**Kick-off: five-head gantry roller straightener for ribbed steel panels**

Shipyards and bridge shops weld long ribs to flat plate, and the weld shrinkage kinks the plate along each rib. They straighten it today with flame and hammer. We will build two machines a year that do it in the panel line.

**Work**
- Panels up to 4.5 m wide, 20 m long and 20 t. About 6 t lies on our machine and the line's conveyor carries the rest. Plate is 8 to 20 mm, yield up to 355 MPa.
- Up to five ribs, 750 mm or more apart, the outer two up to 4.2 m apart.
- Ribs up to 750 mm high, webs up to 20 mm. Flanges are up to 300 mm wide and start at least 300 mm above the plate.
- 300 kN at each rib. Take out kinks of up to 3° a side and leave the plate within 1 mm over 300 mm.
- Set up and finish a 20 m panel in 5 minutes. Match the line's 5 m/min, both ways.

**Site**
- Pit 9 m across the line, 7 m along it and 1,305 mm deep. The floor around it is taken.
- Pass line 65 mm above the hall floor; conveyor rollers 1 m apart.
- Nothing higher than 5.2 m above the hall floor.
- The crane lifts 10 t.
- 400 V three-phase, 26 kW connected.
- Two shifts a day in mill scale and grinding dust.
- Emergency stops to ISO 13850 at each operator position and right across the entry and exit sides.

**Money and means**
- Build cost: €480,000 a machine.
- We have sheet and plate shops, heavy machining, welding, grinding and assembly. Foundries, forges, gear cutters, moulders, printers, heat treaters and platers are within a day's drive.

## Design

## What five ribs at 300 kN mean

All heads together push 1,500 kN up on whatever holds them. The worst case for bending is five heads bunched at mid-span, 660 mm apart. For the end supports it is all five run to one side.

Each head presses the plate on both sides of a rib while a narrow roller supports it beneath. With 145 mm from press roller to the support's edge, 150 kN a side gives 21.8 kN m. A 20 mm plate yields at 355 × 20²/4 = 35.5 kN m per metre, so this bends about 0.6 m of plate along the feed.

## Choosing the frame, the support and the power

| Choice | Sized at the brief's limits | Result |
|---|---|---|
| One travelling head | 5 passes × 20 m at 6 m/min = 16.7 min | Too slow |
| Five heads, one pass | 3.3 min of feed at 6 m/min, 4 min at 5 | Chosen |
| Frame open at one side | 1,500 kN × 2.8 m = 4,200 kN m: 160 MPa, tip rises about 15 mm | Too soft |
| Closed portal, same girder | 1,506 kN m: about 60 MPa, rises about 2.8 mm | Chosen |
| Full-width lower roll, solid 300 mm | 1,435 kN m: 540 MPa | Yields |
| Short lower roller under each head | Two bearings, 150 kN each | Chosen |
| A motor for each lower roller | 130 mm left between housings at 660 mm pitch | No room |
| One splined shaft through all five | One 15 kW motor outside | Chosen |
| Pump alone, presses at 20 mm/s | 92 l/min at 25 MPa = 38 kW | Over the supply |
| 5.5 kW pump and accumulators | A 60 mm stroke of all heads takes 4.6 l | Chosen |

## A portal the crane can lift

The machine is estimated at 31.5 t, so it comes apart. Bed and beam are the same 800 × 800 mm box girder, one turned over, with 40 mm flanges and 20 mm webs. The beam with its rail and brackets weighs about 7.5 t and the bed about 6.5 t.

M140 tie rods inside tubular columns clamp them. With all heads at one end, each of the two rods there takes 517 kN, or 37 MPa. The preload must exceed that.

The machine covers 7.9 m of the pit's 9 m. The cabinet (1.62 m) and oil tank (1.57 m) don't fit beside it, so they stand on a deck over the beam.

## A head that rolls free and presses solid

Four cam followers carry each head along the rail. The press force lifts the head off them, so a bronze pad on the cylinder cap lies 0.3 mm under the track to take it. Under load the head rises, the pad seats, and the force goes straight into the rail.

- **Cylinder:** bore 140 mm; 300 kN needs 19.5 MPa. The thinnest wall with pressure on one side only, 10 mm beside the cap seal's groove, sees at most 25 × (80² + 70²)/(80² − 70²) = 188 MPa at full supply pressure.
- **Guide posts:** two of 100 mm. At full feed torque a head is dragged with 25 kN at the plate, 1.33 m below the yoke: about 170 MPa in each post.
- **Fork:** 370 mm clear between the legs from 250 mm above the plate. Lower down, the rib feelers leave 26 mm for the web.
- **Roller pins:** 90 mm, overhung. 150 kN × 45 mm gives 94 MPa.
- **Stroke:** the rollers travel from 195.5 mm above the pass line to 4.5 mm below it.

The lower roller has a raised band 60 mm wide. Its bearing housings lie 25 mm under the pass line, so the plate can bend 6° past flat. On 8 mm plate the stroke ends sooner, at a little under 5°.

## What each axis needs and gets

| Axis | Needs | Gets |
|---|---|---|
| Press | 300 kN | 323 kN at 21 MPa |
| Feed | Bending work 35.5 kN × 0.105 rad × 2 = 7.5 kN a head; 5.6 kN m for five | 19 kN m; gear unit 21, coupling 23.6 |
| Head traverse | 1.4 t at 2% rolling drag: 0.3 kN | 4.5 kN |
| Lower traverse | 0.4 t at 15% friction: 0.6 kN | 4.5 kN |
| Support roller lift | 11 kN own weight, 60 kN panel | 105 kN at 10.5 MPa |

The feed's reserve covers roller scrub and starting a panel, which the sum leaves out. The shaft's 97.5 mm root carries 19 kN m at 104 MPa. Only its drive end is located; at the other it slides in its sleeve, because the loaded bed draws the end bearings together.

Chains of 36 to 30 teeth turn the two 250 mm support rollers at the surface speed of the 300 mm lower rollers. Slip hubs set to 800 N m protect the chains.

## Making two a year

No pattern, die or mould pays back on two machines. Stock plate, bar and tube also serve the cost aim.

| Pieces | Material | Process |
|---|---|---|
| Girders | S355 | Sawn and plasma-cut plate, welded; bed seat ground |
| Head track | S355 | Ground all round, screwed on so that welding can't warp it |
| Bed rails, racks | C45 | Sawn, ground; rack teeth milled |
| Yokes, crossheads, legs, housings | S355 | Milled from plate; mating faces ground |
| Press rollers, pins | 42CrMo4 | Turned, hardened, ground |
| Lower rollers | 42CrMo4 | Turned, spline broached, journals ground |
| Barrels; plungers | S355; 42CrMo4 | Turned and honed; turned and chromed |
| Bushes, shoes, thrust pads | Phosphor bronze | Turned or milled |
| Support and table rolls | S355 tube | Sawn; turned end discs |
| Deck, guards, light brackets | S235 | Laser, saw, bend, weld |
| Cabinet shell, doors, control cases | DC01 sheet | Laser, bend |

Bought: gear motors, bearings, cam followers, seals, valves, pump, accumulators, lift cylinders, chains, switchgear and sensors. One type of traverse gear motor serves all ten traverse axes.

## Ten moving units, ten cable lanes

Each head and each lower unit tows its own energy chain, radius 125 mm, in its own lane. A head's chain carries two hoses and two cables. The hoses bend at 100 mm or more against a permitted 85. Fixed oil lines are steel pipe, apart from the pump's short hoses and the thin gauge lines.

## Building and reaching it

1. Weld, level and anchor the bed; screw on its rails and rack.
2. Set the lower units and push the shaft through them.
3. Add covers, support rollers and feed drive.
4. Stand the columns, lower the beam and tension the tie rods.
5. Build the heads on the bench and slide them on from the rail's end.
6. Add the controls, deck, cabinet, hydraulics, toe boards, railings and tables.

For service, one platform post unbolts so that the feed drive slides out. The guide bushes and the lower units' slides and splines have grease nipples.

The operator's guard, bent to 1,000 mm, tops out at 1,017 mm, 83 mm short of ISO 14122-3, so it can't serve as the stage's guardrail. The deck's is bent to 1,085 mm and tops out at 1,102 mm. The standard also asks for a toe board: a 5 mm flat stands 100 mm up round the deck's edge, open only at the ladder and slotted where pipes and cables cross. The railing's opening at the ladder still lacks a self-closing gate, which must be drawn before release.

## Check against the brief

| Target | Verdict |
|---|---|
| 4.5 m panel width | Met: rolls 5,080 mm, columns 5,400 mm apart inside |
| 20 t panel, 6 t on the machine | Met by calculation: 110 MPa in a table roll if only two carry it, at mid-length |
| Rib pitch 750 mm; outer ribs 4.2 m apart | Met: 660 mm; 4,760 mm |
| Rib 750 mm high | Met: the height sensors' beam is 870 mm above the pass line |
| Web 20 mm; flange 300 mm wide from 300 mm up | Met: 26 mm; 370 mm from 250 mm up, if the rollers wait no more than 50 mm above the plate |
| 300 kN a rib | Cylinder met by calculation: 323 kN at 21 MPa. Frame not fully shown: the beam's 40 mm sole also bends locally between its webs, 700 mm apart; this and the weld fatigue must be worked out before release; load test outstanding |
| 3° kink, 1 mm over 300 mm | To be tested |
| 5 min a panel | Missed at the line's 5 m/min: 32 s traverse, 3 s press, 30 s run-in, 240 s feed = 305 s. At 6.0 m/min it takes 4.3 min, so the buyer's conveyor must run that fast too, which I have still to ask, or the heads must traverse during the run-in |
| 5 m/min, both ways | Speed met: 6.0 m/min; rib feelers and height sensors guard the front only, so pressing in reverse needs a second set at the rear, not in the model yet |
| Pit 9 × 7 m | Met: 7.9 × 6.3 m |
| Pass line, roller pitch | Met: 65 mm; table rolls 1 m apart |
| 5.2 m height | Met: 4.54 m, at the signal tower |
| 10 t crane | Met: 7.5 t |
| 26 kW | Met by calculation: (15 + 5.5)/0.9 for feed and pump with their losses, + 1.1 = 23.9 kW. The traverse motors' 10 × 0.4 kW would exceed the supply, so the control must keep them still while the heads press |
| Scale and dust, two shifts | To be tested: sealed roller bearings, covered bed rails, wipers |
| ISO 13850 stops | Met in layout, function to be tested: buttons on console, pendant and rear columns, two trip wires across each of entry and exit. A panel covers the lower pair, 90 mm under the pass line. The upper pair crosses 1,040 mm above the floor, 205 mm over a 750 mm rib on 20 mm plate and 80 mm in from the edge of the floor plates |
| €480,000 | Not costed: shop hours and suppliers' prices must be added up before release; served by stock-plate weldments, one feed motor, idle press rollers and repeated girders |

Trade-offs I accept or must close:
- The stroke encoders don't see the beam rise 2.8 mm or the bed bend. The control corrects the stroke for both from the press force; the load test sets the factor.
- Heads traverse only unloaded. A rib that wanders and pushes a feeler aside stops the feed. A 20 mm web has 3 mm a side, and the time sum allows for no such stop. I must ask the buyer how straight his ribs lie; if they wander further, the feelers must stand wider apart.
- The feed shaft lies open between the lower units and relies on the trip wires. These stop it only after someone is caught, so light grids across entry and exit must stop the feed before anyone can reach the shaft; how they tell a panel from a person beside it has to be worked out.
- The operator's stage ends 350 mm behind his guard, 1,305 mm above the pit floor, and the side platform lies 1,645 mm above it. Their edges over the pit are open and need a 1,100 mm guardrail with a toe board. The left sensor arm, 1,095 mm above the stage, must rise to clear it.
- A fork leg takes about 250 minutes to mill, and there are ten.
- Only the edges that hands meet most are drawn broken. The shop must deburr the other sheet and plate edges.

The guarding of the feed shaft, of the edges over the pit and of the deck's opening at the ladder is a miss: I have still to draw the light grids, these guardrails and the gate in the model below, and I won't release it without all three.

design.py (build123d, millimetres) builds the pieces and their assembly, and ends with product, the parts list, where each made piece names the folder of its shop programs. Its other words: bodies: what moves as one, the first standing still; joins: how the copies of a body hold; joints: a tree, each at 0 in the pose drawn; stops: copies that meet at the end of a range; couples: gears, screws, belts and cables; cables: drawn only; order: each copy with the way it comes from, and how far; show: about six seconds of the product at work; stands: false if it is held, hung or bolted down; mounted: what a wall, door or bench holds; carries: the load of its use; yearly: how many are made in a year; spec: the ratings, loads, sizes and flows of such a product; drives: what moves each axis; tools: tool points with their payload; tolerances: datums, sizes and fits that matter, by piece. Part 1 of 8:

FILE: design.py
import math
from collections import defaultdict
from contextlib import contextmanager
from functools import cache

from build123d import *


X, Y, Z = Vector(1, 0, 0), Vector(0, 1, 0), Vector(0, 0, 1)
ADD, CUT = Mode.ADD, Mode.SUBTRACT
ON_BASE = (Align.CENTER, Align.CENTER, Align.MIN)
SIDES = (-1, 1)
MIDDLE = [(0, 0)]

# ISO metric fasteners by thread size
PITCH = {4: 0.7, 5: 0.8, 6: 1, 8: 1.25, 10: 1.5, 12: 1.75, 16: 2, 20: 2.5, 24: 3}
FINE, TOOLING_D, SUNK = 1.5, 8, 0.5  # fine pitch; holes that hold a plate on the mill; countersunk heads under the face
LIP, SPOT_FACE = 3, 1.5  # of rubber grommets; depth of the flat round an oil port
LAND = 0.5  # what grinding takes off a rolled or sawn face
EDGE_BREAK = 0.5  # ground off the cut edges that a hand meets
DOWEL_D, DOWEL_L = 16, 50  # ISO 2338
CLEARANCE = {4: 4.5, 5: 5.5, 6: 6.6, 8: 9, 10: 11, 12: 13.5, 16: 17.5, 20: 22, 24: 26}
CAP_HEAD = {4: 7, 5: 8.5, 6: 10, 8: 13, 10: 16, 12: 18, 16: 24, 20: 30}
COUNTERBORE = {16: 26, 20: 33}
SOCKET = {4: 3, 5: 4, 6: 5, 8: 6, 10: 8, 12: 10, 16: 14, 20: 17}
HEX_HEAD = {10: (16, 6.4), 12: (18, 7.5), 16: (24, 10), 20: (30, 12.5), 24: (36, 15)}
G_HALF, G_QUARTER = (20.955, 1.814), (13.157, 1.337)  # ISO 228 port threads: diameter, pitch


def row(count, pitch):
    """Evenly spaced places about zero."""
    return [(k - (count - 1) / 2) * pitch for k in range(count)]


def grid(columns, x_pitch, rows, y_pitch, centre=(0, 0)):
    return [(centre[0] + x, centre[1] + y) for y in row(rows, y_pitch) for x in row(columns, x_pitch)]


def polar(radius, angle, centre=(0, 0)):
    return centre[0] + radius * math.cos(math.radians(angle)), centre[1] + radius * math.sin(math.radians(angle))


def circle_of(count, diameter, start=0, centre=(0, 0)):
    return [polar(diameter / 2, start + 360 * k / count, centre) for k in range(count)]


def ring(inside, outside, height, edge=0):
    """The profile of a plain ring."""
    corners = [(inside / 2, 0), (outside / 2, 0), (outside / 2, height), (inside / 2, height)]
    return [(r, z, edge) if edge and r else (r, z) for r, z in corners]


def span(size, centre=0):
    return centre - size / 2, centre + size / 2


def shifted(points, x, y):
    return [(u + x, v + y) for u, v in points]


# Levels above the pit floor
BED_TOP, FLOOR, PASS_LINE, BEAM_UNDER = 900, 1305, 1370, 3140

# Portal: bed and beam are the same box girder, one turned over
SPAN, COLUMN_DEPTH = 5600, 1100
COLUMN_X, COLUMN_Y = SPAN / 2, COLUMN_DEPTH / 2
COLUMNS = grid(2, SPAN, 2, COLUMN_DEPTH)
GIRDER_H, GIRDER_W, FLANGE_T, WEB_T, CROSS_WEB_T = 800, 800, 40, 20, 30
GIRDER_L, WEB_H = SPAN + CROSS_WEB_T, GIRDER_H - 2 * FLANGE_T
WEB_FACE = 360
DIAPHRAGMS, DIAPHRAGM_T, MANHOLE, SNIPE = row(8, 620), 15, (440, 520), 30
SLEEVE_D, SLEEVE_BORE, SLEEVE_L, SLEEVE_OUT = 220, 150, 910, 130
SLEEVE_HOLE = SLEEVE_D + 0.1  # the fitter dresses burnt holes to the tube; seams are drawn without root gap or bead
SLEEVE_VENTS = grid(1, 0, 2, 320, (0, -200))
EAR = [(-200, -150), (150, -150), (150, 150, 40), (-120, 150, 40)]
COLLAR = [(-170, -190), (-15, -190), (-15, 0), (150, 0), (150, 150, 40), (-135, 150, 40)]
COLLAR_T, COLLAR_Z = 20, 640
COLUMN_D, SPACER_H, SPACER_SPIGOT = 200, 135, 15
COLUMN_FOOT = BED_TOP + SLEEVE_OUT
COLUMN_L = BEAM_UNDER - SLEEVE_OUT - COLUMN_FOOT - 2 * SPACER_H
TIE_D, TIE_PITCH, TIE_THREAD, NUT_H = 140, 6, 160, 90  # tie rods M140 x 6, shrunk in warm for their preload
TIE_L = COLUMN_L + 2 * (SPACER_H + SLEEVE_L + NUT_H + 10)
NUT_RELIEF = 8
TIE_NUT = [(71, 0), (108, 0, 3), (108, NUT_H, 3), (TIE_D / 2, NUT_H), (TIE_D / 2, NUT_RELIEF), (71, NUT_RELIEF)]
COLUMN_SPACER = [(70.5, -SPACER_SPIGOT), (74.5, -SPACER_SPIGOT, 1), (74.5, 0), (98, 0, 1), (98, SPACER_H, 1), (74.5, SPACER_H),
                 (74.5, SPACER_H + SPACER_SPIGOT, 1), (70.5, SPACER_H + SPACER_SPIGOT)]
FEET, FOOT = row(6, 980), (200, BED_TOP - GIRDER_H, 10, 1200)
ANCHORS, ANCHOR_HOLE = grid(1, 0, 2, 1040), 35  # for M30 anchors

# Head rail, bolted under the beam
TRAVEL_END, BUFFER_REACH = 2380, 325  # a head's middle at the end of its way; from there to its buffer's face
RAIL_L = 2 * (TRAVEL_END + BUFFER_REACH)
RAIL_CAP_W, RAIL_CAP_T, RAIL_WEB_H, RAIL_WEB_T, RAIL_WEB_FACE = 400, 20, 160 - LAND, 30, 130
TRACK_W, TRACK_T = 450 - 2 * LAND, 50 - 2 * LAND  # ground all round, and screwed to the webs' ground edges
RAIL_WEBS, TRACK_SCREWS = row(2, 2 * RAIL_WEB_FACE - RAIL_WEB_T), row(14, 400)
TRACK_TOP = BEAM_UNDER - RAIL_CAP_T - RAIL_WEB_H
TRACK_UNDER = TRACK_TOP - TRACK_T
RAIL_BOLTS = grid(2, 340, 18, 300)
RAIL_GUSSETS, RAIL_GUSSET, GUSSET_T = row(12, 450), [(0, -10), (10, 0), (60, 0), (60, -20), (15, -85), (0, -85)], 10
HEAD_STOP, HEAD_STOP_SCREWS = (160, 30, 200), grid(2, 100, 1, 0)
HOME_DOG = (50, 20, 40)

# Racks and bed rails
MODULE, PINION_TEETH, BACKLASH = 4, 22, 0.6
PINION_R, TOOTH_PITCH = MODULE * PINION_TEETH / 2, math.pi * MODULE
RACK_W, RACK_H, RACK_GAPS, RACK_L = 40, 50, 397, 4990
RACK_SCREWS, RACK_SCREW_H = row(10, 530), 18
RACK_HOLE = 12  # ISO 273 coarse for M10: in racks, shoulder and covers, whose screws lie metres apart
RACK_BACK, RACK_SHOULDER, SHOULDER_SCREWS = 160, (25, 35), row(11, 490)
SHOULDER_Y = RACK_SHOULDER[0] / 2 - RACK_BACK
BED_SEAT, BED_SEAT_W = BED_TOP - LAND, 470  # one face under rails and pedestals, ground after welding
BED_RAIL_W, BED_RAIL_H, BED_RAIL_L, BED_RAIL_Y = 70 - 2 * LAND, 80 - 2 * LAND, 5380, 185
BED_RAIL_SCREWS = row(9, 640)
BED_RAIL_TOP, LOWER_RACK_BACK = BED_SEAT + BED_RAIL_H, BED_RAIL_Y + BED_RAIL_W / 2
PEDESTAL_X, PEDESTAL_W, PEDESTAL_FOOT, PEDESTAL_BOLT_Y = TRAVEL_END + BUFFER_REACH, 460, 60, 190
HOUSING_T = 100
WAY_COVER, WAY_COVER_Y, WAY_COVER_Z = (140, 80, 4, 5560), 217, 1085  # troughs that keep scale off the rails and the rack
COVER_POST, COVER_POST_AT = (50, 50, WAY_COVER_Z - BED_TOP), (2745, 265)

HEAD_COUNT, HEAD_PITCH, LAST_HEAD = 5, 665, 2335
HEADS = [LAST_HEAD - HEAD_PITCH * k for k in reversed(range(HEAD_COUNT))]
TRAVERSE = [-TRAVEL_END - HEADS[0], TRAVEL_END - HEADS[-1]]

# Carriage
YOKE_L, YOKE_W, YOKE_T, YOKE_TOP = 600, 470, 150 - LAND, 2845
YOKE_MID, YOKE_NOTCH, YOKE_TOOLING, BUFFER_DROP = YOKE_TOP - YOKE_T / 2, (380, 90), [*grid(2, 500, 2, 280), *grid(2, 320, 2, 220)], 50
CHEEK_T, CHEEK_FOOT = 30, 2600
CHEEK_FACE = YOKE_W / 2 + CHEEK_T
CHEEK_SIDE = [(300, 0, 10), (300, 425, 10), (180, 425, 10), (180, 335, 10)]
CHEEK_SCREWS, CHEEK_DOWELS = (grid(2, 520, rows, 90) for rows in (2, 1))
FOLLOWER_D, FOLLOWER_STUD, FOLLOWER_COLLAR, FOLLOWERS = 62, 24, 28, grid(2, 480, 1, 0)  # the collar is 1 off centre: it sets the gap over the thrust pad
FOLLOWER_Z, LINER_Z = TRACK_TOP + FOLLOWER_D / 2, TRACK_TOP - TRACK_T / 2
LINER_SHANK = 20
LINER_THREAD = (3, 50)  # screwed up to 0.4 from the track's edge and locked by its nut
GUIDE_LINER = [(0, -10.1), (20, -10.1, 1), (20, -2), (8.75, -2), (8.75, LINER_THREAD[0]), (LINER_SHANK / 2, LINER_THREAD[0]),
               (LINER_SHANK / 2, LINER_THREAD[1], 1), (0, LINER_THREAD[1])]
BUFFER_L = BUFFER_REACH - YOKE_L / 2
PINION_X, PINION_Z = -60, TRACK_UNDER - RACK_H + MODULE - PINION_R
PINION_NOTCH = (120, 90)
GAUGE_X, GAUGE_Z, GAUGE_OUT, GAUGE_PORT = 220, 2790, 280, (135, 20)  # its union ends so far under its middle and before its back
GAUGE_BRACKET = ([(0, 3), (-92, 3), (-92, GAUGE_OUT - 3), (95, GAUGE_OUT - 3)], 6, 190)
GAUGE_SCREWS = grid(1, 0, 2, 90, (-40, 0))
POINTER, POINTER_T, POINTER_AT = [(-25, -20), (25, -20), (25, 180), (0, 205, 3), (-25, 180)], 10, (150, 2912)
POINTER_SCREWS = grid(2, 26, 1, 0)
SWITCH_PLATE, SWITCH_PLATE_SCREWS = (130, 54, 6), grid(2, 100, 2, 30)
VALVE_BLOCK_AT, HEAD_BOX_AT, TOW_AT = (0, 2760), (150, 2680), (-130, 2760)  # on the rear cheek
TOW_SCREWS = grid(1, 0, 2, 100)
SENSOR_D = 18  # M18 x 1 barrel

# Mounting screws of bought units: places, size, length under the unit's face
VALVE_BLOCK_FIXING, HEAD_BOX_FIXING = (grid(2, 70, 1, 0), 8, 14), (grid(1, 0, 2, 130), 6, 12)
ENCODER_FIXING, FEELER_FIXING = (grid(1, 0, 2, 56), 6, 10), (grid(1, 0, 2, 50), 6, 12)

# Traverse gear motor, from its output axis
GEARBOX_AT, MOTOR_AT, GEARBOX_FLANGE_T, GEARBOX_PILOT = (0, -40), (-50, -35), 20, 110
GEARBOX_SCREWS = circle_of(4, 300, 40, GEARBOX_AT)
DRIVE_SHAFT_D, KEY_W, KEY_H, KEY_L, KEY_SEAT, KEYWAY_TOP = 32, 10, 8, 56, 11, 19.3  # DIN 6885
PINION_OUT, PINION_HUB = CHEEK_FACE - RACK_BACK - 1, 24
PINION_L = RACK_W + PINION_HUB
PINION = [(DRIVE_SHAFT_D / 2, 0, 0.5), (PINION_R + MODULE, 0), (PINION_R + MODULE, RACK_W), (32, RACK_W), (32, PINION_L, 1),
          (DRIVE_SHAFT_D / 2, PINION_L, 1)]

# Press cylinder, 140 x 70 x 200: 300 kN takes 19.5 of the supply's 25 MPa
BORE, ROD, STROKE, RAISED, HEAD_FORCE = 140, 70, 200, 125, 300000
PRESS = [RAISED - STROKE, RAISED]
CAP_D, CAP_T, CAP_SPIGOT, BARREL_D, BARREL_L, CAP_SEAT = 262, 55, 196, 180, 289, 15
CAP_SCREWS, PAD_SCREWS, CAP_PORT_Z, ROD_PORT_Z = circle_of(8, 228, 22.5), grid(2, 100, 1, 0), 32, 43
CAP_THREAD, CAP_NUT, BARREL_BOLT = (170, 2), (-45, -5), (233, 270)  # the barrel screws into the cap, behind an O-ring
CAP_RING_Z, GLAND_RING_Z, CAP_GROOVE_R, GLAND_GROOVE_R = 282, 40, 77.6, 70.1
BACK_UP_RING = (2.4, 1.5)  # wall, thickness: one lies on the dry side of each O-ring, and shuts the gap there
CAP_GROOVE, GLAND_GROOVE = ((z - 2 - BACK_UP_RING[1], z + 2) for z in (CAP_RING_Z, GLAND_RING_Z))
CYLINDER_CAP = [(0, CAP_SEAT + 2), (55, CAP_SEAT + 2), (55, CAP_SEAT), (80, CAP_SEAT), (80, 3), (81, 0), (85.25, 0), (85.25, CAP_NUT[1]), (85, CAP_NUT[1]),
                (85, CAP_NUT[0]), (92, CAP_NUT[0], 1), (92, -30), (94, -30), (94, -20), (97.87, -20, 1), (97.87, 0), (CAP_D / 2, 0, 1), (CAP_D / 2, CAP_T, 1), (0, CAP_T)]
CAP_REGISTER, YOKE_HOLE, CAP_PORT_FLAT, ROD_PORT_FLAT = 24, 192, 36, 26
GLAND_THREAD, GLAND_HEAD = (150, 2), 8
PORT_RELIEF = (72.5, 51)  # the rod port opens into this counterbore, clear of the piston's seal
BARREL = [(75, 0), (BARREL_D / 2, 0), (BARREL_D / 2, 228), (83.25, 228), (83.25, BARREL_BOLT[0]), (85, BARREL_BOLT[0]), (85, BARREL_BOLT[1], 1.2), (79.96, BARREL_BOLT[1]),
          (79.96, CAP_GROOVE[0]), *[(CAP_GROOVE_R, z) for z in CAP_GROOVE], (79.96, CAP_GROOVE[1]), (79.96, BARREL_L, 1), (BORE / 2, BARREL_L),
          (BORE / 2, 58), PORT_RELIEF, (PORT_RELIEF[0], 28), (73.5, 25), (75.25, 25), (75.25, 21), (75, 21)]
GLAND = [(35.1, 0), (84, 0, 1), (84, GLAND_HEAD), (73, GLAND_HEAD), (73, 12), (75, 12), (75, 30, 1.2), (72.46, 30), (72.46, GLAND_GROOVE[0]),
         *[(GLAND_GROOVE_R, z) for z in GLAND_GROOVE], (72.46, GLAND_GROOVE[1]), (72.46, 45, 1), (55, 45), (55, 52), (35.1, 52, 1),
         (35.1, 25), (40, 25), (40, 16), (35.1, 16), (35.1, 8), (39, 8), (39, 3), (35.1, 3)]
ROD_SPIGOT, WEAR_BAND_Z, PISTON_SEAL_Z = 40, 262, 283
PISTON_R, WEAR_BAND_R, PISTON_SEAL_R = BORE / 2 - 0.3, BORE / 2 - 1.5, BORE / 2 - 7.75
PLUNGER = [(0, -18), (19.97, -18, 1), (19.97, 0), (ROD / 2, 0, 2), (ROD / 2, 255), (PISTON_R, 255, 3), (PISTON_R, WEAR_BAND_Z), (WEAR_BAND_R, WEAR_BAND_Z),
           (WEAR_BAND_R, WEAR_BAND_Z + 15), (PISTON_R, WEAR_BAND_Z + 15), (PISTON_R, PISTON_SEAL_Z), (PISTON_SEAL_R, PISTON_SEAL_Z),
           (PISTON_SEAL_R, PISTON_SEAL_Z + 6.3), (PISTON_R, PISTON_SEAL_Z + 6.3), (PISTON_R, 300, 1), (0, 300)]
THRUST_PAD_T = TRACK_UNDER - YOKE_TOP - CAP_T - 0.3  # seats on the track under load, beneath both webs
THRUST_PAD = ring(0, 240, THRUST_PAD_T, 1)

# Fork
CROSSHEAD_L, FORK_DEPTH, CROSSHEAD_T, CROSSHEAD_TOP = 630, 480, 80 - LAND, 2435
LEG_TOP = CROSSHEAD_TOP - CROSSHEAD_T
POSTS, POST_D, POST_L = grid(2, 440, 1, 0), 100, 570
POST_SEAT = POST_D - 0.06  # shrunk through the whole yoke, to take the feed's drag
BOSS_SPIGOT, BUSH_D = 136, 112
GUIDE_BOSS = [(BUSH_D / 2, -78, 1), (68.045, -78, 1), (68.045, 0), (79, 0, 1), (79, 122, 3), (BUSH_D / 2, 122, 1)]
GUIDE_BUSH = ring(POST_D + 0.2, BUSH_D + 0.06, 200, 1)  # pressed in, its bore closes by 0.12 inside the crosshead and by 0.05 above it
ENCODER_X, NIPPLE_D, NIPPLE_Z, ROD_SHIELD, ROD_SHIELD_Y = 30, 10, 95, (340, 110, 6), -96
WIRE_OUT, WIRE_EYE_Z = 45, CHEEK_FOOT + 14  # the stroke encoder's wire, from the crosshead's face; its anchor
# Leg, from its top and its outer face
LEG_L, LEG_T, SHIN = 900, 130, (25, 95)
LEG = [(0, 0), (495, 0), (520, SHIN[0]), (LEG_L, SHIN[0]), (LEG_L, SHIN[1]), (540, SHIN[1]), (505, LEG_T), (0, LEG_T)]
LEG_POCKETS = [((-20, 300), span(110), 60), ((360, 470), span(100), 30),
               *[(run, span(130, side * 145), depth) for side in SIDES for run, depth in (((60, 300), 60), ((360, 470), 30))]]
POST_WAY, POST_WAY_R, POCKET_R, LEG_TOOLING = ((-28, 240), span(100), 88), 26, 18, grid(2, 300, 2, 430, (180, 0))
LEG_SCREWS, LEG_DOWELS = grid(2, 300, 2, 70, (0, LEG_T / 2)), grid(2, 400, 1, 0, (0, LEG_T / 2))
PIN_DROP, PIN_D = 790, 90
ENTRY_ROLLERS, FEELER_DROP, FEELER_SCREWS, CLIP_DROPS, CLIP_IN = grid(1, 0, 2, 380, (855, 0)), 828, (42, 78), (235, 560), 45
FEELER_BAR, FEELER_BAR_IN, FEELER_IN, SKID = (80, 35, 230), 138, 190, (35, 220)
FEELER_REACH = 80  # the two levers' rollers stand 26 apart; a rib that pushes one aside stops the feed, and the heads move only unloaded
# Upper roller, from the leg's inner face
UPPER_D, UPPER_BEARING, PIN_SPACER_L = 250, (90, 140, 67), 12
BEARING_END, UPPER_SEAT = PIN_SPACER_L + UPPER_BEARING[2], UPPER_BEARING[1] - 0.05  # P6: the outer ring turns under the load
UPPER_ROLLER = [(92, 3, 1), (119, 3), (124, 8), (UPPER_D / 2, 30), (UPPER_D / 2, 60), (124, 82), (119, 87), (64, 87), (64, BEARING_END),
                (UPPER_SEAT / 2, BEARING_END), (UPPER_SEAT / 2, PIN_SPACER_L, 1), (92, PIN_SPACER_L)]
RETAINER_T, RETAINER_SCREWS = 6, circle_of(4, 162, 45)
ROLLER_PIN = [(0, -68), (44.99, -68, 1), (44.99, BEARING_END), (54, BEARING_END), (54, BEARING_END + 12, 2), (0, BEARING_END + 12)]
PIN_SPACER, KEEPER_T, KEEPER_SCREWS = ring(PIN_D + 0.3, 108, PIN_SPACER_L, 0.5), 15, grid(2, 50, 1, 0)
KEEPER = ring(0, 118, KEEPER_T, 2)

# Lower units
LOWER_D, LOWER_BEARING, BEARING_IN, HOUSING_X = 300, (150, 225, 56), 10, 165
SHAFT_Z = PASS_LINE - LOWER_D / 2
SPLINE, SPLINE_PILOT, SPLINE_PLAY = (5, 22, 25), 102, 0.5  # involute spline: module, teeth, pressure angle
SPLINE_D = SPLINE[0] * (SPLINE[1] + 2)
SHAFT_L, SHAFT_END, JOURNAL_R = 6000, 3230, (LOWER_BEARING[0] + 0.05) / 2
SHOULDER_R, HOUSING_TOP = 134, 125  # both let the plate bend 6 degrees down from the crown
SPLINE_NIPPLE_Z, NIPPLE_POCKET = 100, (36, 22)
LOWER_HALF = [(LOWER_D / 2, 30), (SHOULDER_R, 46), (SHOULDER_R, 160, 2), (85, 160), (85, HOUSING_X + BEARING_IN), (JOURNAL_R, HOUSING_X + BEARING_IN),
              (JOURNAL_R, 240, 2), (63, 240, 1), (63, 132), (SPLINE_PILOT / 2, 120)]
LOWER_ROLLER = [*LOWER_HALF, *[(r, -z, *edge) for r, z, *edge in reversed(LOWER_HALF)]]
SHOE, SHOE_PLAY, SHOE_SCREWS, SHOE_SCREW_Y = (90, 40, 20, 500), 0.3, row(2, 240), BED_RAIL_Y - 18
SHOE_HEEL = BED_RAIL_Y - BED_RAIL_W / 2 - SHOE_PLAY - SHOE[2]
GREASE_D, GREASE_X, GREASE_GROOVE = 9, 180, (10, 1.5, 420)
WIPER, WIPER_FIXING = (68, SHOE[2], 6), (grid(2, 44, 1, 0), 5, 10)
SADDLE_T, SADDLE_BACK = 60 - 2 * LAND, 225
SADDLE_TOP = BED_RAIL_TOP + SHOE[2] + SADDLE_T
LOWER_FACE, LOWER_PINION_Z = LOWER_RACK_BACK + 1 + PINION_OUT, BED_RAIL_TOP - MODULE + PINION_R
MOTOR_PLATE_W, MOTOR_PLATE_SCREWS = 290, grid(2, 190, 1, 0, (0, -10))
MOTOR_PLATE_FOOT, TOW_BAR_SCREWS = GEARBOX_AT[1] + MOTOR_PLATE_W / 2, grid(2, 70, 1, 0)
HOUSING_FOOT, HOUSING_SCREWS, HOUSING_SEAT = SHAFT_Z - SADDLE_TOP, grid(2, 160, 1, 0), BEARING_IN + LOWER_BEARING[2] + 0.3
HOUSING_SIDE = [(105, -HOUSING_FOOT), (105, -125), (140, -90), (140, 50), (65, HOUSING_TOP)]
HOUSING = [*HOUSING_SIDE, *[(-x, y) for x, y in reversed(HOUSING_SIDE)]]
HOUSING_BORE, HOUSING_RELIEF, HOUSING_HOLE, HOUSING_TOOLING = LOWER_BEARING[1] - 0.04, (200, 82), 132, grid(2, 250, 2, 120, (0, -20))
RAM_HOLE, RAM_HOLES = 13, circle_of(3, 166, -90)  # a three-pin ram reaches the inner ring through the housing's back
END_SLEEVE = [(SPLINE_PILOT / 2, -45, 1), (85, -45, 2), (85, BEARING_IN), (JOURNAL_R, BEARING_IN), (JOURNAL_R, 75, 2), (SPLINE_PILOT / 2, 75, 1)]
END_SLEEVE_SCREW = -22
LOCATING_SCREW, DOG_POINT, DOG_SEAT = (16, 30), (12, 8), 7.5  # ISO 4028: its dog stands in one tooth of the shaft, at the drive end
DOG_SEAT_Z = PEDESTAL_X + END_SLEEVE_SCREW - SHAFT_END + SHAFT_L / 2

# Feed drive, under the side platform
OUTPUT_D, OUTPUT_L, OUTPUT_KEY, OUTPUT_KEY_SEAT = 140, 250, (20, 36, 220), 58  # shaft end DIN 748, key DIN 6885
COUPLING_L, COUPLING_HUB, COUPLING_SCREW = 375, 120, 14
COUPLING = [(SPLINE_PILOT / 2, 0, 1), (100, 0, 2), (100, 28), (125, 28, 4), (125, 97), (159, 97), (159, 153), (125, 153), (125, 222, 4), (100, 222),
            (100, COUPLING_L, 2), (OUTPUT_D / 2, COUPLING_L, 1), (OUTPUT_D / 2, COUPLING_HUB), (SPLINE_PILOT / 2, COUPLING_HUB)]
COUPLING_GUARD, GUARD_RING, GUARD_RING_SCREWS = (360, 5, 380), (350, 440, 8), circle_of(4, 400, 45)
GEAR_UNIT_X, GEAR_UNIT_FOOT, GEAR_UNIT_MID = SHAFT_END + 10 + OUTPUT_L, 35, 200
GEAR_UNIT_BOLTS, GEAR_UNIT_SHIM = grid(2, 260, 2, 590, (GEAR_UNIT_MID, 0)), (360, 90, 5)  # the shims are fitted to bring the shafts in line
BASE_X, BASE_T, BASE_CHEEK_Y, BASE_CHEEK_T = (GIRDER_L / 2, 3980), 30, 240, 15
CHAIN_PITCH, CHAIN_ROLLER, DRIVE_TEETH, DRIVEN_TEETH, TOOTH_W, HUB_L, HUB_SCREW = 25.4, 15.88, 36, 30, 15, 60, 45  # ISO 606 16B-1
CHAIN_X = (2962, 3030)
AXLE_D, CROSS_PIN_D, SPRING_PIN_OVER = 90, 16, 0.08  # spring pins are drawn closed, without their slot
DRIVE_SPROCKET = [(SPLINE_PILOT / 2, 0, 1), (155, 0), (155, TOOTH_W), (80, TOOTH_W), (80, HUB_L, 1), (SPLINE_PILOT / 2, HUB_L, 1)]
SLIP_THREAD, SLIP_NUT_L = (130, 2), 34  # a slip hub holds each driven sprocket: at 800 N m its chain pulls 6.6 kN
SLIP_HUB = [(AXLE_D / 2, -SLIP_NUT_L, 1), (65, -SLIP_NUT_L, 1), (65, TOOTH_W), (90, TOOTH_W), (90, 29, 2), (62, 29), (62, HUB_L, 1), (AXLE_D / 2, HUB_L)]
SLIP_NUT = [(65, -SLIP_NUT_L), (82, -SLIP_NUT_L, 2), (82, -18), (87, -18), (87, -10), (90, -10), (90, 0), (65, 0)]
DRIVEN_SPROCKET, SPROCKET_TOOLING = ring(SLIP_THREAD[0] + 0.1, 260, TOOTH_W), circle_of(4, 196)
GUARD_X, GUARD_SCREWS = 3096, grid(1, 0, 2, 600, (32, 0))
GUARD_L, GUARD_H, GUARD_BACK, GUARD_BACK_T, GUARD_T = 2100, 510, -179, 6, 3
CHAIN_GUARD = ([(0, GUARD_H), (0, 1.5), (54, 1.5)], GUARD_T, GUARD_L)
LID_TOP, LID_HEM = GUARD_H + 5.5, GUARD_H - 43
GUARD_LID = ([(GUARD_BACK - 1.5, LID_HEM), (GUARD_BACK - 1.5, LID_TOP), (GUARD_T, LID_TOP), (GUARD_T, LID_HEM)], GUARD_T, GUARD_L / 2)
LID_SCREWS = grid(2, 350, 1, 0, (GUARD_L / 4, GUARD_H - 21))

# Support rollers, their lifts and the two tables
ROLL_D, ROLL_WALL, SUPPORT_WALL, ROLL_L, ROLL_DISC_T = 250, 8, 20, 5080, 60
ROLL_Z, SUPPORT_Y, TABLE_PITCH = PASS_LINE - ROLL_D / 2, 900, 1000
ROLL_DISC = ring(AXLE_D + 0.06, ROLL_D - 2 * ROLL_WALL - 0.1, ROLL_DISC_T, 1)  # discs are turned to suit each tube
JOURNAL_D, SUPPORT_DISC_T = AXLE_D - 0.05, 120  # the driven rolls' stubs are ground and shrunk in, with no weld
SUPPORT_DISC = ring(JOURNAL_D - 0.08, ROLL_D - 2 * SUPPORT_WALL - 0.1, SUPPORT_DISC_T, 1)
STUB_L, SUPPORT_STUB_L, DRIVE_STUB_L = 190, 250, 670
PILLOW_X, PILLOW_H, PILLOW_FOOT, PILLOW_BOLTS, PILLOW_PAD = 2620, 101.6, 33, grid(1, 0, 2, 262), (100, 340, 43.4)  # JIS B 1559 P218
BEARER_TOP = round(ROLL_Z - PILLOW_H - PILLOW_PAD[2])
LIFT, LIFT_X, LIFT_TOP, LIFT_BEAM, LIFT_NUT_PAD = 20, DIAPHRAGMS[-2], 1050, (120, 160, 8, 5400), (80, 30, 200)
PILLOW_RISER = (*PILLOW_PAD[:2], ROLL_Z - PILLOW_H - LIFT_TOP)
BACKUP_D, BACKUP_L, BACKUP_FLATS, BACKUP_SCREWS, BACKUP_BEARER = 72, 120, 30, row(2, 164), (40, 40, 200)  # a pair carries the roll over each cylinder
BACKUP_Z = LIFT_TOP + BACKUP_BEARER[1] + BACKUP_FLATS / 2
BACKUPS = row(2, 2 * math.sqrt(((ROLL_D + BACKUP_D) / 2) ** 2 - (ROLL_Z - BACKUP_Z) ** 2))
HORNS, HORN_T, HORN_GAP, HORN_TOP, HORN_PLAY = row(2, 5020), 30, 190, LIFT_TOP + LIFT, 1  # they guide the lift beams and take the pull of feed and chain
HORN_FORK, HORN_FILLET = 690, 15
LIFT_LINER, LIFT_LINER_SCREWS = (HORN_T, 10, 320), grid(1, 0, 2, 220)
LIFT_SLIDE_W = HORN_GAP - HORN_PLAY - 2 * LIFT_LINER[1]
HORN_TOOLING, SLIDE_TOOLING = grid(2, 270, 2, 330, (SUPPORT_Y, 785)), grid(2, 90, 2, 90, (0, -240))
NIP_GUARD, NIP_GUARD_OUT, NIP_STAYS, NIP_STAY_T = (60, 60, 5, ROLL_L), 177, row(5, 1200), 10  # it rides on the lift, 4 from the roll and 3 from the floor
NIP_STAY = [(60, -130), (100, -130), (172, -20), (172, 250), (140, 250), (140, 60), (100, -25), (60, -25)]
LIFT_BRACKET, BRACKET_TOP, LIFT_PAD, LIFT_BOLTS = (200, 200, 10, 640), 550, (150, 25, 220), grid(2, 180, 2, 110)
DIVIDER, DIVIDER_X, DIVIDER_Z = (60, 106, 50), LIFT_X + LIFT_BRACKET[0] / 2 + 10, BRACKET_TOP - LIFT_BRACKET[1] / 2
LIFT_FOOT = BRACKET_TOP + LIFT_PAD[1]
LIFT_ROD_END = LIFT_TOP - LIFT_BEAM[1] - LIFT_NUT_PAD[1] - LIFT_FOOT
TRAY_W, BED_TRAY_W, TRAY_L, TRAY_T, TRAY_ARM = 440, 290, 1730, 3, (50, 50, 4, 550)
CABLE_TRAY, BED_TRAY = (([(1.5 - w / 2, 50), (1.5 - w / 2, 1.5), (w / 2 - 1.5, 1.5), (w / 2 - 1.5, 50)], TRAY_T, TRAY_L) for w in (TRAY_W, BED_TRAY_W))
BED_TRAY_Y, LANE_WALL = -535, (3, 30, 3 * TRAY_L)
TREAD_T, TABLE_JOIST, JOIST_OUT = 5, (200, 75, 5, 5340), 320
INFILL, FIRST_INFILL_W = (1780, 764), 702  # they end 5 from the table rolls
TABLE_BEAM, TABLE_BEAM_Y, TABLE_LEG = (120, 160, 5, 2000), 2100, (100, 100, 5)
TABLE_ROLLS = [SUPPORT_Y + TABLE_PITCH, SUPPORT_Y + 2 * TABLE_PITCH]
STAGE, STAGE_AT, DECK_T = (1250, 2450), (-3300, -1975), 8
STAGE_UNDER, LEG_FOOT, LEG_FOOT_T = FLOOR - DECK_T - TABLE_JOIST[0], 200, 12
ENTRY_SENSOR_AT, ENTRY_SENSOR_FIXING = (2605, -2525), (grid(1, 0, 2, 210), 6, 14)

# Deck and railings
DECK_X, DECK_L, DECK_W, DECK_PLATES = 65, 6130, 1900, 5
DECK_JOIST, DECK_EDGE = (100, 50, 5, DECK_W - 20), (10, 50, DECK_L / 2)
DECK = BEAM_UNDER + GIRDER_H + DECK_JOIST[0] + DECK_T
DROP_X, DECK_SLOT, REAR_TRAY_Y, REAR_TRAY_Z = 2620, (140, TRAY_W), 690, 3280  # where the heads' cables come down
TREAD_COVER, TREAD_COVER_Y, TREAD_COVERS = ([(-268, 0), (-268, 48), (268, 48), (268, 0)], 4, 1000), 630, (-680, 325, 1520)  # over the lines on the deck
DECK_CLEATS, DECK_CLEAT, DECK_LUG, CLEAT_BOLTS = (-1680, -880), (130, 20, 96), (130, 10, 96), grid(2, 80, 2, 55)
RAIL_PIPE, KNEE_PIPE, SOCKET_PIPE, SOCKET_L = (33.7, 3.2), (26.9, 2.6), (42.4, 4.3), 115
RAILING_Y, RAILING_H, KNEE_H, RAIL_BEND, SADDLE_D = 925, 1085, 575, 70, 33.75
OPERATOR_RAIL_H = 1000  # keeps the operator off the machine; a sensor arm passes over it. The stage's edge over the pit, 350 behind it, has still to be guarded
TOE_BOARD, TOE_H = (5, 120, DECK_L / 2), 100  # welded to the deck's outer edge, which it overlaps by 20
TOE_FRONT, TOE_REAR = (-955, -700), (-260, 955)  # at the right end, on either side of the ladder
TOE_WINDOWS = [((410, 466), (0, 21)), ((551, 665), (21, 39))]  # for the cables and the pipes that cross there: along, above the deck
WELD_BITE = 0.04
KNEE_IN, KNEE_OVER = (RAIL_PIPE[0] + KNEE_PIPE[0]) / 2 - WELD_BITE, 15
LEFT_RAIL = [(-2320, -RAILING_Y), (-2950, -RAILING_Y), (-2950, RAILING_Y), (-2320, RAILING_Y)]
FRONT_CORNER = [(3080, -720), (3080, -RAILING_Y), (2250, -RAILING_Y)]
REAR_CORNER = [(2250, RAILING_Y), (3080, RAILING_Y), (3080, -240)]
LONG_PANEL, SHORT_PANEL = (-1133, 2250), (1127, 2130)  # middle, width
LEFT_POSTS = [(-2765, -RAILING_Y), (-2765, RAILING_Y), *[(LEFT_RAIL[1][0], y) for y in row(4, 550)]]
FRONT_POSTS, REAR_POSTS = [(2877, -RAILING_Y)], [(2877, RAILING_Y), (REAR_CORNER[1][0], 300)]
SIGN, SIGN_AT, SIGN_STRAP, SIGN_SCREWS = (600, 190, 2), (395, 810), (50, 8, 398), grid(2, 540, 2, 120)

# Ladder and side platform
LADDER_X, LADDER_Y, LADDER_W, LADDER_REACH, RUNG_PITCH, RUNGS = 3220, -480, 380, 200, 300, 8
PLATFORM, PLATFORM_AT, PLATFORM_TOP, PLATFORM_TUBE, BRACE_RUN = (800, 1300), (3560, -250), 1645, (60, 60, 4), 330
PLATFORM_UNDER = PLATFORM_TOP - TREAD_T - PLATFORM_TUBE[1]
PROP_PLATE, PROP_PAD_T, PROP_SCREWS = (60, 140, 12), 15, grid(1, 0, 2, 36, (0, -72))  # the outer post unbolts, and the gear motor slides out
PROP_L = PLATFORM_UNDER - PROP_PAD_T - 2 * PROP_PLATE[2] - BED_TOP
PROP_AT = [middle + (size - PLATFORM_TUBE[0]) / 2 for middle, size in zip(PLATFORM_AT, PLATFORM)]
STILE_H = DECK + RAILING_H - PLATFORM_TOP
LADDER_STILE = [(0, 0, 0), (0, 0, STILE_H), (-LADDER_REACH, 0, STILE_H), (-LADDER_REACH, 0, DECK - PLATFORM_TOP)]
OPERATOR_GUARD, OPERATOR_GUARD_AT = 580, (-2870, -1100)

# Control cabinet
CABINET_AT, CABINET_W, CABINET_D, CABINET_H, PLINTH = (-1805, 155), 1620, 420, 1050, (200, 75, 6)
CABINET_Z = DECK + PLINTH[0] + TREAD_T
CABINET_SHELL = ([(1 - CABINET_W / 2, -CABINET_D / 2), (1 - CABINET_W / 2, CABINET_D / 2 - 1), (CABINET_W / 2 - 1, CABINET_D / 2 - 1),
                  (CABINET_W / 2 - 1, -CABINET_D / 2)], 2, CABINET_H)
DOOR, DOOR_X, DOOR_FACE = ([(-402, 22), (-402, 1), (402, 1), (402, 22)], 2, CABINET_H - 6), 407, CABINET_D / 2 + 24
GEAR_FACE = 170
GEAR_PLATE = ([(-750, 208), (-750, GEAR_FACE + 2.5), (750, GEAR_FACE + 2.5), (750, 208)], 5, 860)
GEAR_PLATE_Z, CABINET_BOLTS, EYE_BOLTS = 150, grid(2, 1500, 2, 340), grid(2, 1560, 2, 360)
VENT, VENT_Z, VENT_FIXING = 290, (230, 820), (grid(2, 306, 2, 306), 4, 10)
CABLE_WINDOW, WINDOW_AT, WINDOW_LANES, MAINS_LANE = (520, 80), (510, 75), [205 - 18 * k for k in range(23)], -230
SIDE_OUTLET, OUTLET_D, OUTLET_LANES = (60, 75), 80, row(4, -16)
DOOR_POST, DOOR_OPEN, HINGE_OUT, KNUCKLE_D, KNUCKLE_H = (60, 8, CABINET_H), 90, 10, 16, 40
LATCH_GRIP, LATCH_TURN, LATCH_SQUARE, CAM_T, LATCH_PEG_R = DOOR[0][0][1] + DOOR_POST[1], 90, 8, 4, 11
CAM_L, CAM_W, CAM_RAMP, CAM_RAMP_ANGLE = 60, 24, 2.5, 20  # its bevelled edges ride up behind the post and draw the door in
FRAME_W, DOOR_SEAL = 30, (796, CABINET_H - 16, 20, 27)  # the seal is drawn at its free height; the frame presses it to 20
DOOR_SILL, DOOR_JAMB = (FRAME_W, DOOR_POST[1], (CABINET_W - DOOR_POST[0]) / 2 - CABINET_SHELL[1]), (FRAME_W, DOOR_POST[1], CABINET_H - 2 * FRAME_W)
LABEL_T, DOOR_LABEL, DOOR_LABEL_AT = 2, (150, 25), (75, 960)
SHELL_STUD, DOOR_STUD, DECK_STUD = (-150, 520), (340, 520), (-1560, 560)  # earth studs
STRAP_DROP = 80  # a door's earth strap hangs in a loop, which the open door doesn't pull tight
HANDLE_AT, HANDLE_FIXING = (335, 540), (grid(1, 0, 2, 120), 4, 10)
ISOLATOR_AT, ISOLATOR_FIXING = (-258, 760), (grid(2, 80, 1, 0), 4, 10)
HORN_AT, HORN_FIXING, TOWER_AT = (-130, 75), (grid(1, 0, 2, 130), 4, 10), (-590, -60)
SWITCHGEAR = {  # width, height, depth, places on the gear plate
    "Main breaker": (105, 165, 90, [(-665, 613)]),
    "Stop contactor": (90, 120, 130, [(-520, 613)]),
    "Pump starter": (55, 200, 110, [(-400, 613)]),
    "Branch breakers": (160, 90, 75, [(-220, 570)]),
    "Lamp breaker": (36, 90, 75, [(-85, 570)]),
    "Feed inverter": (220, 300, 210, [(-500, 260)]),
    "Power supply": (90, 125, 125, [(-250, 720)]),
    "Safety relay": (45, 100, 115, [(-130, 720)]),
    "Controller": (500, 110, 110, [(350, 720)]),
    "Traverse inverter": (70, 130, 130, grid(2 * HEAD_COUNT, 95, 1, 0, (200, 400))),
    "Terminal rail": (1000, 50, 50, [(220, 80)]),
}

# Hydraulic unit
TANK_AT, TANK_L, TANK_W, TANK_H, TANK_LID_T, TANK_SKID = (175, -50), 1570, 700, 550, 10, (100, 50, 5, 700)
TANK_Z = DECK + TANK_SKID[0] + TREAD_T
TANK_TOP = TANK_Z + TANK_H + TANK_LID_T
TANK_WALL = ([(4 - TANK_L / 2, 2 - TANK_W / 2), (TANK_L / 2 - 2, 2 - TANK_W / 2), (TANK_L / 2 - 2, TANK_W / 2)], 4, TANK_H)
PUMP_MOTOR_AT, PUMP_AXIS, PUMP_MOTOR_FIXING = (-350, 0), 215, (grid(2, 180, 2, 300, (-180, 0)), 8, 10)
PUMP_FIXING, SUCTION_X, SUCTION_PIPE = (circle_of(4, 265, 45), 12, 18), 290, (48.3, 3.2, 620)
PUMP_BODY, SUCTION_HOLE, SUCTION_FIXING = 170, 60, (grid(2, 69.9, 2, 35.7), 12, 16)  # ISO 6162-1, size 38
CASE_DRAIN_AT, TANK_PAD, TANK_PAD_T = (230, 250), ((395, 760), (45, 515)), 12
DIP_PIPE, BAFFLE, BAFFLE_X = (*RAIL_PIPE, 450), (TANK_W - 2 * TANK_WALL[1], 260, 4), 120  # drain and relief oil enter under the surface, beyond the baffle
TANK_RIB_AT, RATING_PLATE, RATING_PLATE_AT = (-365, 230), (95, 60), (-675, 420)
CLEAN_OUT_D, CLEAN_OUT_Z, CLEAN_OUT_FIXING = 270, 200, (circle_of(4, 324, 45), 10, 11)  # DIN 24339, size 324
RETURN_FILTER_AT, RETURN_FILTER_FIXING = (560, 100), (grid(2, 150, 1, 0), 8, 10)
RELIEF_AT, RELIEF_FIXING, BREATHER_AT = (270, -220), (grid(2, 150, 1, 0), 8, 10), (-700, -250)
LEVEL_GAUGE_AT, LEVEL_GAUGE_FIXING, THERMOMETER_AT = (305, 350), (grid(1, 0, 2, 127), 12, 17), (320, 130)
LINE_FILTERS, LINE_FILTER_FIXING = [(450, 330), (570, 330)], (grid(2, 76, 1, 0, (0, 110)), 6, 9)
COOLER_AT, COOLER_FIXING = (700, 280), (grid(1, 0, 2, 420), 6, 9)
STAND_AT, STAND_W, STAND_D, STAND_H = (1445, -175), 770, 550, 1090
VALVE_STAND = ([(2 - STAND_W / 2, STAND_D / 2), (2 - STAND_W / 2, 2 - STAND_D / 2), (STAND_W / 2 - 2, 2 - STAND_D / 2),
                (STAND_W / 2 - 2, STAND_D / 2)], 4, STAND_H)
VALVE_PITCH, MANIFOLD_T, VALVE_FIXING = 100, 80, (grid(2, 40.5, 2, 31), 5, 10)  # ISO 4401 size 03
PRESS_MANIFOLD_AT, LIFT_MANIFOLD_AT = (-215, 770), (225, 950)
STAND_GAUGES, STAND_WINDOW, STAND_WINDOW_AT, STAND_RIB = [(150, 790), (280, 790), (130, 565), (245, 565)], (110, 500), (-15, 770), (10, 50, 740)
STAND_TAG, STAND_TAGS = (65, 20), [(-265, 170), *shifted(STAND_GAUGES[2:], 0, -70)]
STAND_BOX, STAND_BOX_AT, STAND_BOX_FIXING = (400, 250, 410), (-35, -100), (grid(2, 430, 1, 0), 6, 14)
ACCUMULATOR_AT, ACCUMULATORS, ACCUMULATOR_FIXING = (2410, -230), grid(2, 380, 1, 0), (circle_of(4, 150, 45), 8, 16)
ACCUMULATOR_BASE = ([(-187.5, 0), (-187.5, 297.5), (187.5, 297.5), (187.5, 0)], 5, 560)
ACCUMULATOR_GUARD, ACCUMULATOR_GUARDS = (40, 40, 5, 800), (-215, 235)
SAFETY_BLOCK, SAFETY_BLOCK_AT, SAFETY_BLOCK_FIXING = (160, 100, 90), (-150, 150), (grid(2, 130, 1, 0), 8, 16)  # behind the accumulators

# Pendant, its rail and the work lamps
RUNWAY, RUNWAY_AT = (100, 50, 6, 5070), (105, -950, 3690)
RUNWAY_TOP, RUNWAY_UNDER = RUNWAY_AT[2] + RUNWAY[0] / 2, RUNWAY_AT[2] - RUNWAY[0] / 2
RUNWAY_ARMS, RUNWAY_ARM_T = row(4, 1490), 12
RUNWAY_ARM = [(0, -110), (500, 0), (640, 0), (640, 110, 15), (0, 140)]
RUNWAY_STOP, RUNWAY_STOP_X, RUNWAY_BOLTS = (20, 20, 140), 2100, row(2, RUNWAY[3] - 70)
PENDANT_X, TROLLEY_L, TROLLEY_GAP, TROLLEY_T, TROLLEY_FOOT, TROLLEY_H = -455, 180, 105, 20, 3545, 175
TROLLEY_WHEEL_D, TROLLEY_BLOCK_T, TROLLEY_PLAY = 35, 12, 0.5
TROLLEY_WHEELS = grid(2, 110, 1, 0, (0, RUNWAY_UNDER + RUNWAY[2] + TROLLEY_WHEEL_D / 2 - TROLLEY_FOOT))
COUNTER_WHEELS = shifted(TROLLEY_WHEELS, 0, -TROLLEY_WHEEL_D - RUNWAY[2] - TROLLEY_PLAY)  # under the flange: they take the tilt of a push on the grips
PENDANT_TRAVEL = [side * (RUNWAY_STOP_X - TROLLEY_L / 2) - PENDANT_X for side in SIDES]
CASE_T, CASE_LIP, COVER_T, BUTTON_D, CLINCH_SHANK = 3, 30, 2, 22, 6.4
PENDANT, PENDANT_Z, HANGER_PIPE = (405, 120, 260), 2785, (60.3, 3.6)
HANGER_L = TROLLEY_FOOT - PENDANT_Z - PENDANT[2] - CASE_T
CASE_COLLAR_H = 68
HANGER_COLLAR = ring(HANGER_PIPE[0] + 0.1, 88, CASE_COLLAR_H, 2)
READOUT, READOUT_AT, READOUT_FIXING = (210, 80), (-40, 185), (grid(2, 196, 1, 0), 4, 10)
PENDANT_BUTTONS = {"Black button": [*grid(3, 68, 2, 52, (-25, 72)), (110, 148)], "Green button": [(110, 98)], "Amber lamp": [(110, 208)],
                   "Stop button": [(110, 44)]}
GRIP, GRIP_D = [(0, 0, -100), (48, 0, -100), (48, 0, 100), (0, 0, 100)], 12
LOOP_TRAY, LOOP_TRAY_AT, LOOP_TRAY_ARMS, LOOP_ARM = (100, 40, 5, 2700), (1330, -700, 3275), row(3, 1200), (50, 50, 4, 390)
LAMP_Y, LAMP_HOOK_Z, LAMP_HOOK_D, LAMP_TILT = -865, 3835, 25, 27
LAMP_HOOK = [(0, 0, 0), (100, 0, 0), (100, 0, -205)]
LAMP_KNUCKLE, LAMP_NECK = 30, 150

# Console on its swinging arm
CONSOLE, CONSOLE_Z, CONSOLE_TURN = (480, 280, 400), 2700, 27
SCREEN, SCREEN_AT, SCREEN_FIXING = (275, 245), (-47, 228), (grid(2, 259, 2, 229), 4, 10)
CONSOLE_BUTTONS = {"Amber lamp": [(140, 335), (188, 335), (188, 278)], "Green button": [(140, 221)], "Red lamp": [(140, 50)], "Stop button": [(188, 50)],
                   "Black button": [(140, 278), (188, 221), *grid(2, 48, 2, 57, (164, 135.5)), *grid(7, 42, 1, 0, (-35, 50))]}
ARM_PIPE, PIVOT_OUT, BOOM_L, BOOM_Z, BOOM_ANGLE, PIVOT_L = (76.1, 4), 250, 610, 3830, -101, 505
DROP_L = BOOM_Z - CONSOLE_Z - CONSOLE[2] - CASE_T
DROP_COLLAR = ring(ARM_PIPE[0] + 0.1, 98, CASE_COLLAR_H, 2)
PIVOT_LUGS, PIVOT_LUG_T, PIVOT_BUSH_D = (3400, 3690), 20, 88
PIVOT_LUG = [(-65, -65, 40), (190, -65), (190, 65), (-65, 65, 40)]
PIVOT_BUSH = [(38.25, -PIVOT_LUG_T, 0.5), (44.03, -PIVOT_LUG_T, 1), (44.03, 0), (49, 0), (49, 5), (38.25, 5, 1)]
PIVOT_COLLAR_T = 24
PIVOT_COLLAR = ring(76.4, 106, PIVOT_COLLAR_T, 1)
SWING, SWING_PIN, SWING_PIN_R, SWING_PLATE_T = [-90, 10], (12, 40), 72, 10
FRICTION_T, FRICTION_EARS, FRICTION_SCREW = 20, 40, 56

STEADY_Z, PIVOT_STAY = BEAM_UNDER + FLANGE_T / 2, (80, 40, 220)

# Conduits, boxes and sensor arms
CONDUIT_PAD, CONDUIT_PADS, CONDUIT_PAD_Z, CONDUIT_BEND = (50, 10, 110), (-2160, -1330, -500), 3240, 80
CONDUIT_Y = -WEB_FACE - CONDUIT_PAD[1] - KNEE_PIPE[0] / 2
PENDANT_CONDUIT = [(-2603, CONDUIT_Y, 3600), (-2603, CONDUIT_Y, 3222), (-40, CONDUIT_Y, 3222)]
LAMP_CONDUIT = [(-2540, CONDUIT_Y, 3400), (-2540, CONDUIT_Y, 3256), (-40, CONDUIT_Y, 3256)]
LAMP_BOXES, LAMP_BOX_FIXING = [(-2540, 3490), (2630, 3490)], (grid(1, 0, 2, 90), 6, 8)
TRUNK_PIPE, TRUNK_OUT, TRUNK_Z, TRUNK_STAY = (48.3, 3.2), 240, (1520, 3850), (50, 10)
TRUNK_STAYS = (3200, 3815)
REAR_TRUNK, REAR_TRUNK_ANGLE, REAR_TRUNK_Z = (76.1, 2.9), 75, (720, 3850)  # behind the right rear column, for the bed's cables
REAR_TRUNK_AT = polar(TRUNK_OUT, REAR_TRUNK_ANGLE, (COLUMN_X, COLUMN_Y))
SENSOR_ARM, SENSOR_ARM_Z, SENSOR_ARM_SPLAY = (25, 40, 920), 2420, 8
SENSOR_TIP, SENSOR_HANGER, SENSOR_DROP = SENSOR_ARM[2] / 2 - 30, (30, 30, 185), 160
TRIP_Z, TRIP_PAD_Z = 1280, 1235  # a trip wire runs along each side of the feed shaft, under the pass line
TRIP_ARM, UPPER_TRIP_Y, UPPER_TRIP_PAD_Z = (30, 40, 380), 1000, 2300  # a second pair crosses above the ribs, on arms from the columns
STOP_STATION_Z, STOP_STATION_TURN = 2400, 25  # on the rear columns
TOW_PIPE, TOW_FOOT, TOW_BEND = (42.4, 4), (70, 12, 140), 90
TOW_ARM = [(0, 0, TOW_FOOT[1]), (0, 0, 715), (0, 900, 715), (0, 900, 220)]

# Cables and hoses
HOSE_D, HOSE_BEND, PUMP_HOSE_D, PUMP_HOSE_BEND = 15, 100, 20, 130  # EN 857 2SC, DN8 and DN12: least bend radii 85 and 130
MAIN_PIPE_D, BRANCH_PIPE_D, LIFT_PIPE_D, PRESS_PIPE_D = 28, 18, 14, 12  # steel, EN 10305-4
POWER_D, CABLE_D, CORE_D, LEAD_D, MAINS_D, CABLE_BEND, EDGE_X = 19, 12, 8, 6, 28, 42, 3190
BED_BOX, BED_BOX_AT = (220, 150, 90), (2480, 760)
BED_CABLES = [*[CABLE_D] * HEAD_COUNT, CABLE_D, CORE_D]  # to the lower motors; signals; stop loop

# Energy chains: each head and each saddle tows its own, R125, in a lane of its own
CARRIER_R = 125  # the upper run falls from its moving end to the bend, and so passes under the neighbours' tow arms and bars
HEAD_CARRIER_W, SMALL_CARRIER_W, CARRIER_H, CARRIER_SIDE, CARRIER_END_L = 80, 40, 36, 7, 60
HEAD_LANES, BED_LANES = ([y + lane for lane in row(HEAD_COUNT, pitch)] for y, pitch in ((REAR_TRAY_Y, -85), (BED_TRAY_Y, 55)))
IN_CARRIER, CARRIER_SEAT, MID_TRAVEL = (-24, -6, 11, 25), TRAY_T + CONDUIT_PAD[1], sum(TRAVERSE) / 2
CARRIER_ARM, CARRIER_LEAD = (50, 10, 340), 260
HEAD_TOW = (-TOW_AT[0] - CARRIER_LEAD, TOW_AT[1] + TOW_ARM[2][1] - TOW_PIPE[0] / 2 + WELD_BITE - CARRIER_ARM[1])  # x and z of the moving end's seat
TOW_BAR_W, TOW_BAR_T = 110, 8
BED_TOW = (PINION_X, LOWER_PINION_Z - MOTOR_PLATE_FOOT - TOW_BAR_T)
PENDANT_ANCHOR, PENDANT_LOOP = 200, 1330


# ---------------------------------------------------------------- features


def at(origin, z_dir=Z, x_dir=None):
    """A place with its own z and x directions."""
    if x_dir is None:
        x_dir = Y if abs(z_dir.X) > 0.9 else X
    return Plane(origin, x_dir, z_dir).location


def along_x(x=0, y=0, z=0):
    return at((x, y, z), X, Y)


def frontward(x=0, y=0, z=0):
    return at((x, y, z), -Y, X)


def rearward(x=0, y=0, z=0):
    return at((x, y, z), Y, -X)


def level(z):
    return Pos(0, 0, z)


def underside(z=0):
    return at((0, 0, z), -Z, X)


def spots(face, points):
    return [face * Pos(*p) for p in points]


def block(xs, ys, zs, radius=0, mode=ADD):
    """A block between limits, with its upright edges rounded."""
    with BuildSketch(Plane.XY.offset(zs[0]), mode=Mode.PRIVATE) as plan:
        with Locations((sum(xs) / 2, sum(ys) / 2)):
            if radius:
                RectangleRounded(xs[1] - xs[0], ys[1] - ys[0], radius)
            else:
                Rectangle(xs[1] - xs[0], ys[1] - ys[0])
    extrude(plan.sketch, zs[1] - zs[0], mode=mode)


def boss(face, d, height, points=MIDDLE, mode=ADD):
    """Cylinders that stand on a face, or reach under it if the height is negative."""
    with Locations(*spots(face * level(min(height, 0)), points)):
        Cylinder(d / 2, abs(height), align=ON_BASE, mode=mode)


def hexagon(face, across_flats, height, mode=ADD):
    with BuildSketch(face, mode=Mode.PRIVATE) as plan:
        RegularPolygon(across_flats / 2, 6, major_radius=False)
    extrude(plan.sketch, height, mode=mode)


def bore(face, d, depth, points=MIDDLE, lead_in=0):
    boss(face, d, -depth, points, CUT)
    if lead_in:
        with Locations(*spots(face * level(-lead_in), points)):
            Cone(d / 2, d / 2 + lead_in, lead_in, align=ON_BASE, mode=CUT)


def blind(face, d, depth, points=MIDDLE):
    """Drilled holes that end in the drill's point."""
    bore(face, d, depth, points)
    with Locations(*spots(face * underside(-depth), [(u, -v) for u, v in points])):
        Cone(d / 2, 0, 0.3 * d, align=ON_BASE, mode=CUT)


def core_hole(d, pitch):
    """The stock drill for a thread."""
    return round(d - pitch + 0.01, 1) if d < 13 else round((d - pitch) * 4) / 4


def tapped(face, d, depth, points=MIDDLE, pitch=None):
    """Blind threads, with the core hole three pitches deeper."""
    pitch = pitch or PITCH[d]
    bore(face, d, depth, points)
    blind(face, core_hole(d, pitch), depth + 3 * pitch, points)


def counterbored(face, screw, through, points, sunk=None):
    bore(face, CLEARANCE[screw], through, points)
    bore(face, COUNTERBORE[screw], sunk or screw + 1, points)


def dowel_holes(face, points=MIDDLE):
    blind(face, DOWEL_D, DOWEL_L / 2 + 3, points)


def countersunk(face, screw, through, points):
    bore(face, CLEARANCE[screw], through, points, lead_in=1.12 * screw + SUNK - CLEARANCE[screw] / 2)


def outline(points):
    """A closed sketch through (x, y) or (x, y, corner radius)."""
    with BuildSketch(mode=Mode.PRIVATE) as plan:
        Polygon(*[p[:2] for p in points], align=None)
        for x, y, *radius in points:
            if radius:
                fillet(plan.vertices().sort_by_distance((x, y, 0))[0], radius[0])
    return plan.sketch


def plate(points, thickness, face=Location(), mode=ADD):
    extrude(face * outline(points), thickness, dir=Plane(face).z_dir, mode=mode)


def break_edges(piece):
    """Round both faces of a plate, as far as it is drawn."""
    chamfer(piece.edges().filter_by(Plane.XY), EDGE_BREAK)


def chamfered(profile):
    """The corners of a profile of (radius, z) or (radius, z, chamfer)."""
    corners = []
    for before, (r, z, *size), after in zip([profile[-1], *profile], profile, [*profile[1:], profile[0]]):
        if not size:
            corners.append((r, z))
        for other in (before, after) if size else ():
            share = size[0] / math.dist((r, z), other[:2])
            corners.append((r + (other[0] - r) * share, z + (other[1] - z) * share))
    return corners


def turned(profile, face=Location()):
    revolve(face * Plane.XZ.location * outline(chamfered(profile)), Axis(face.position, Plane(face).z_dir))


def flat_bar(width, height, length):
    Box(width, height, length)


def pipe(d, wall, length):
    Cylinder(d / 2, length)
    Cylinder(d / 2 - wall, length, mode=CUT)
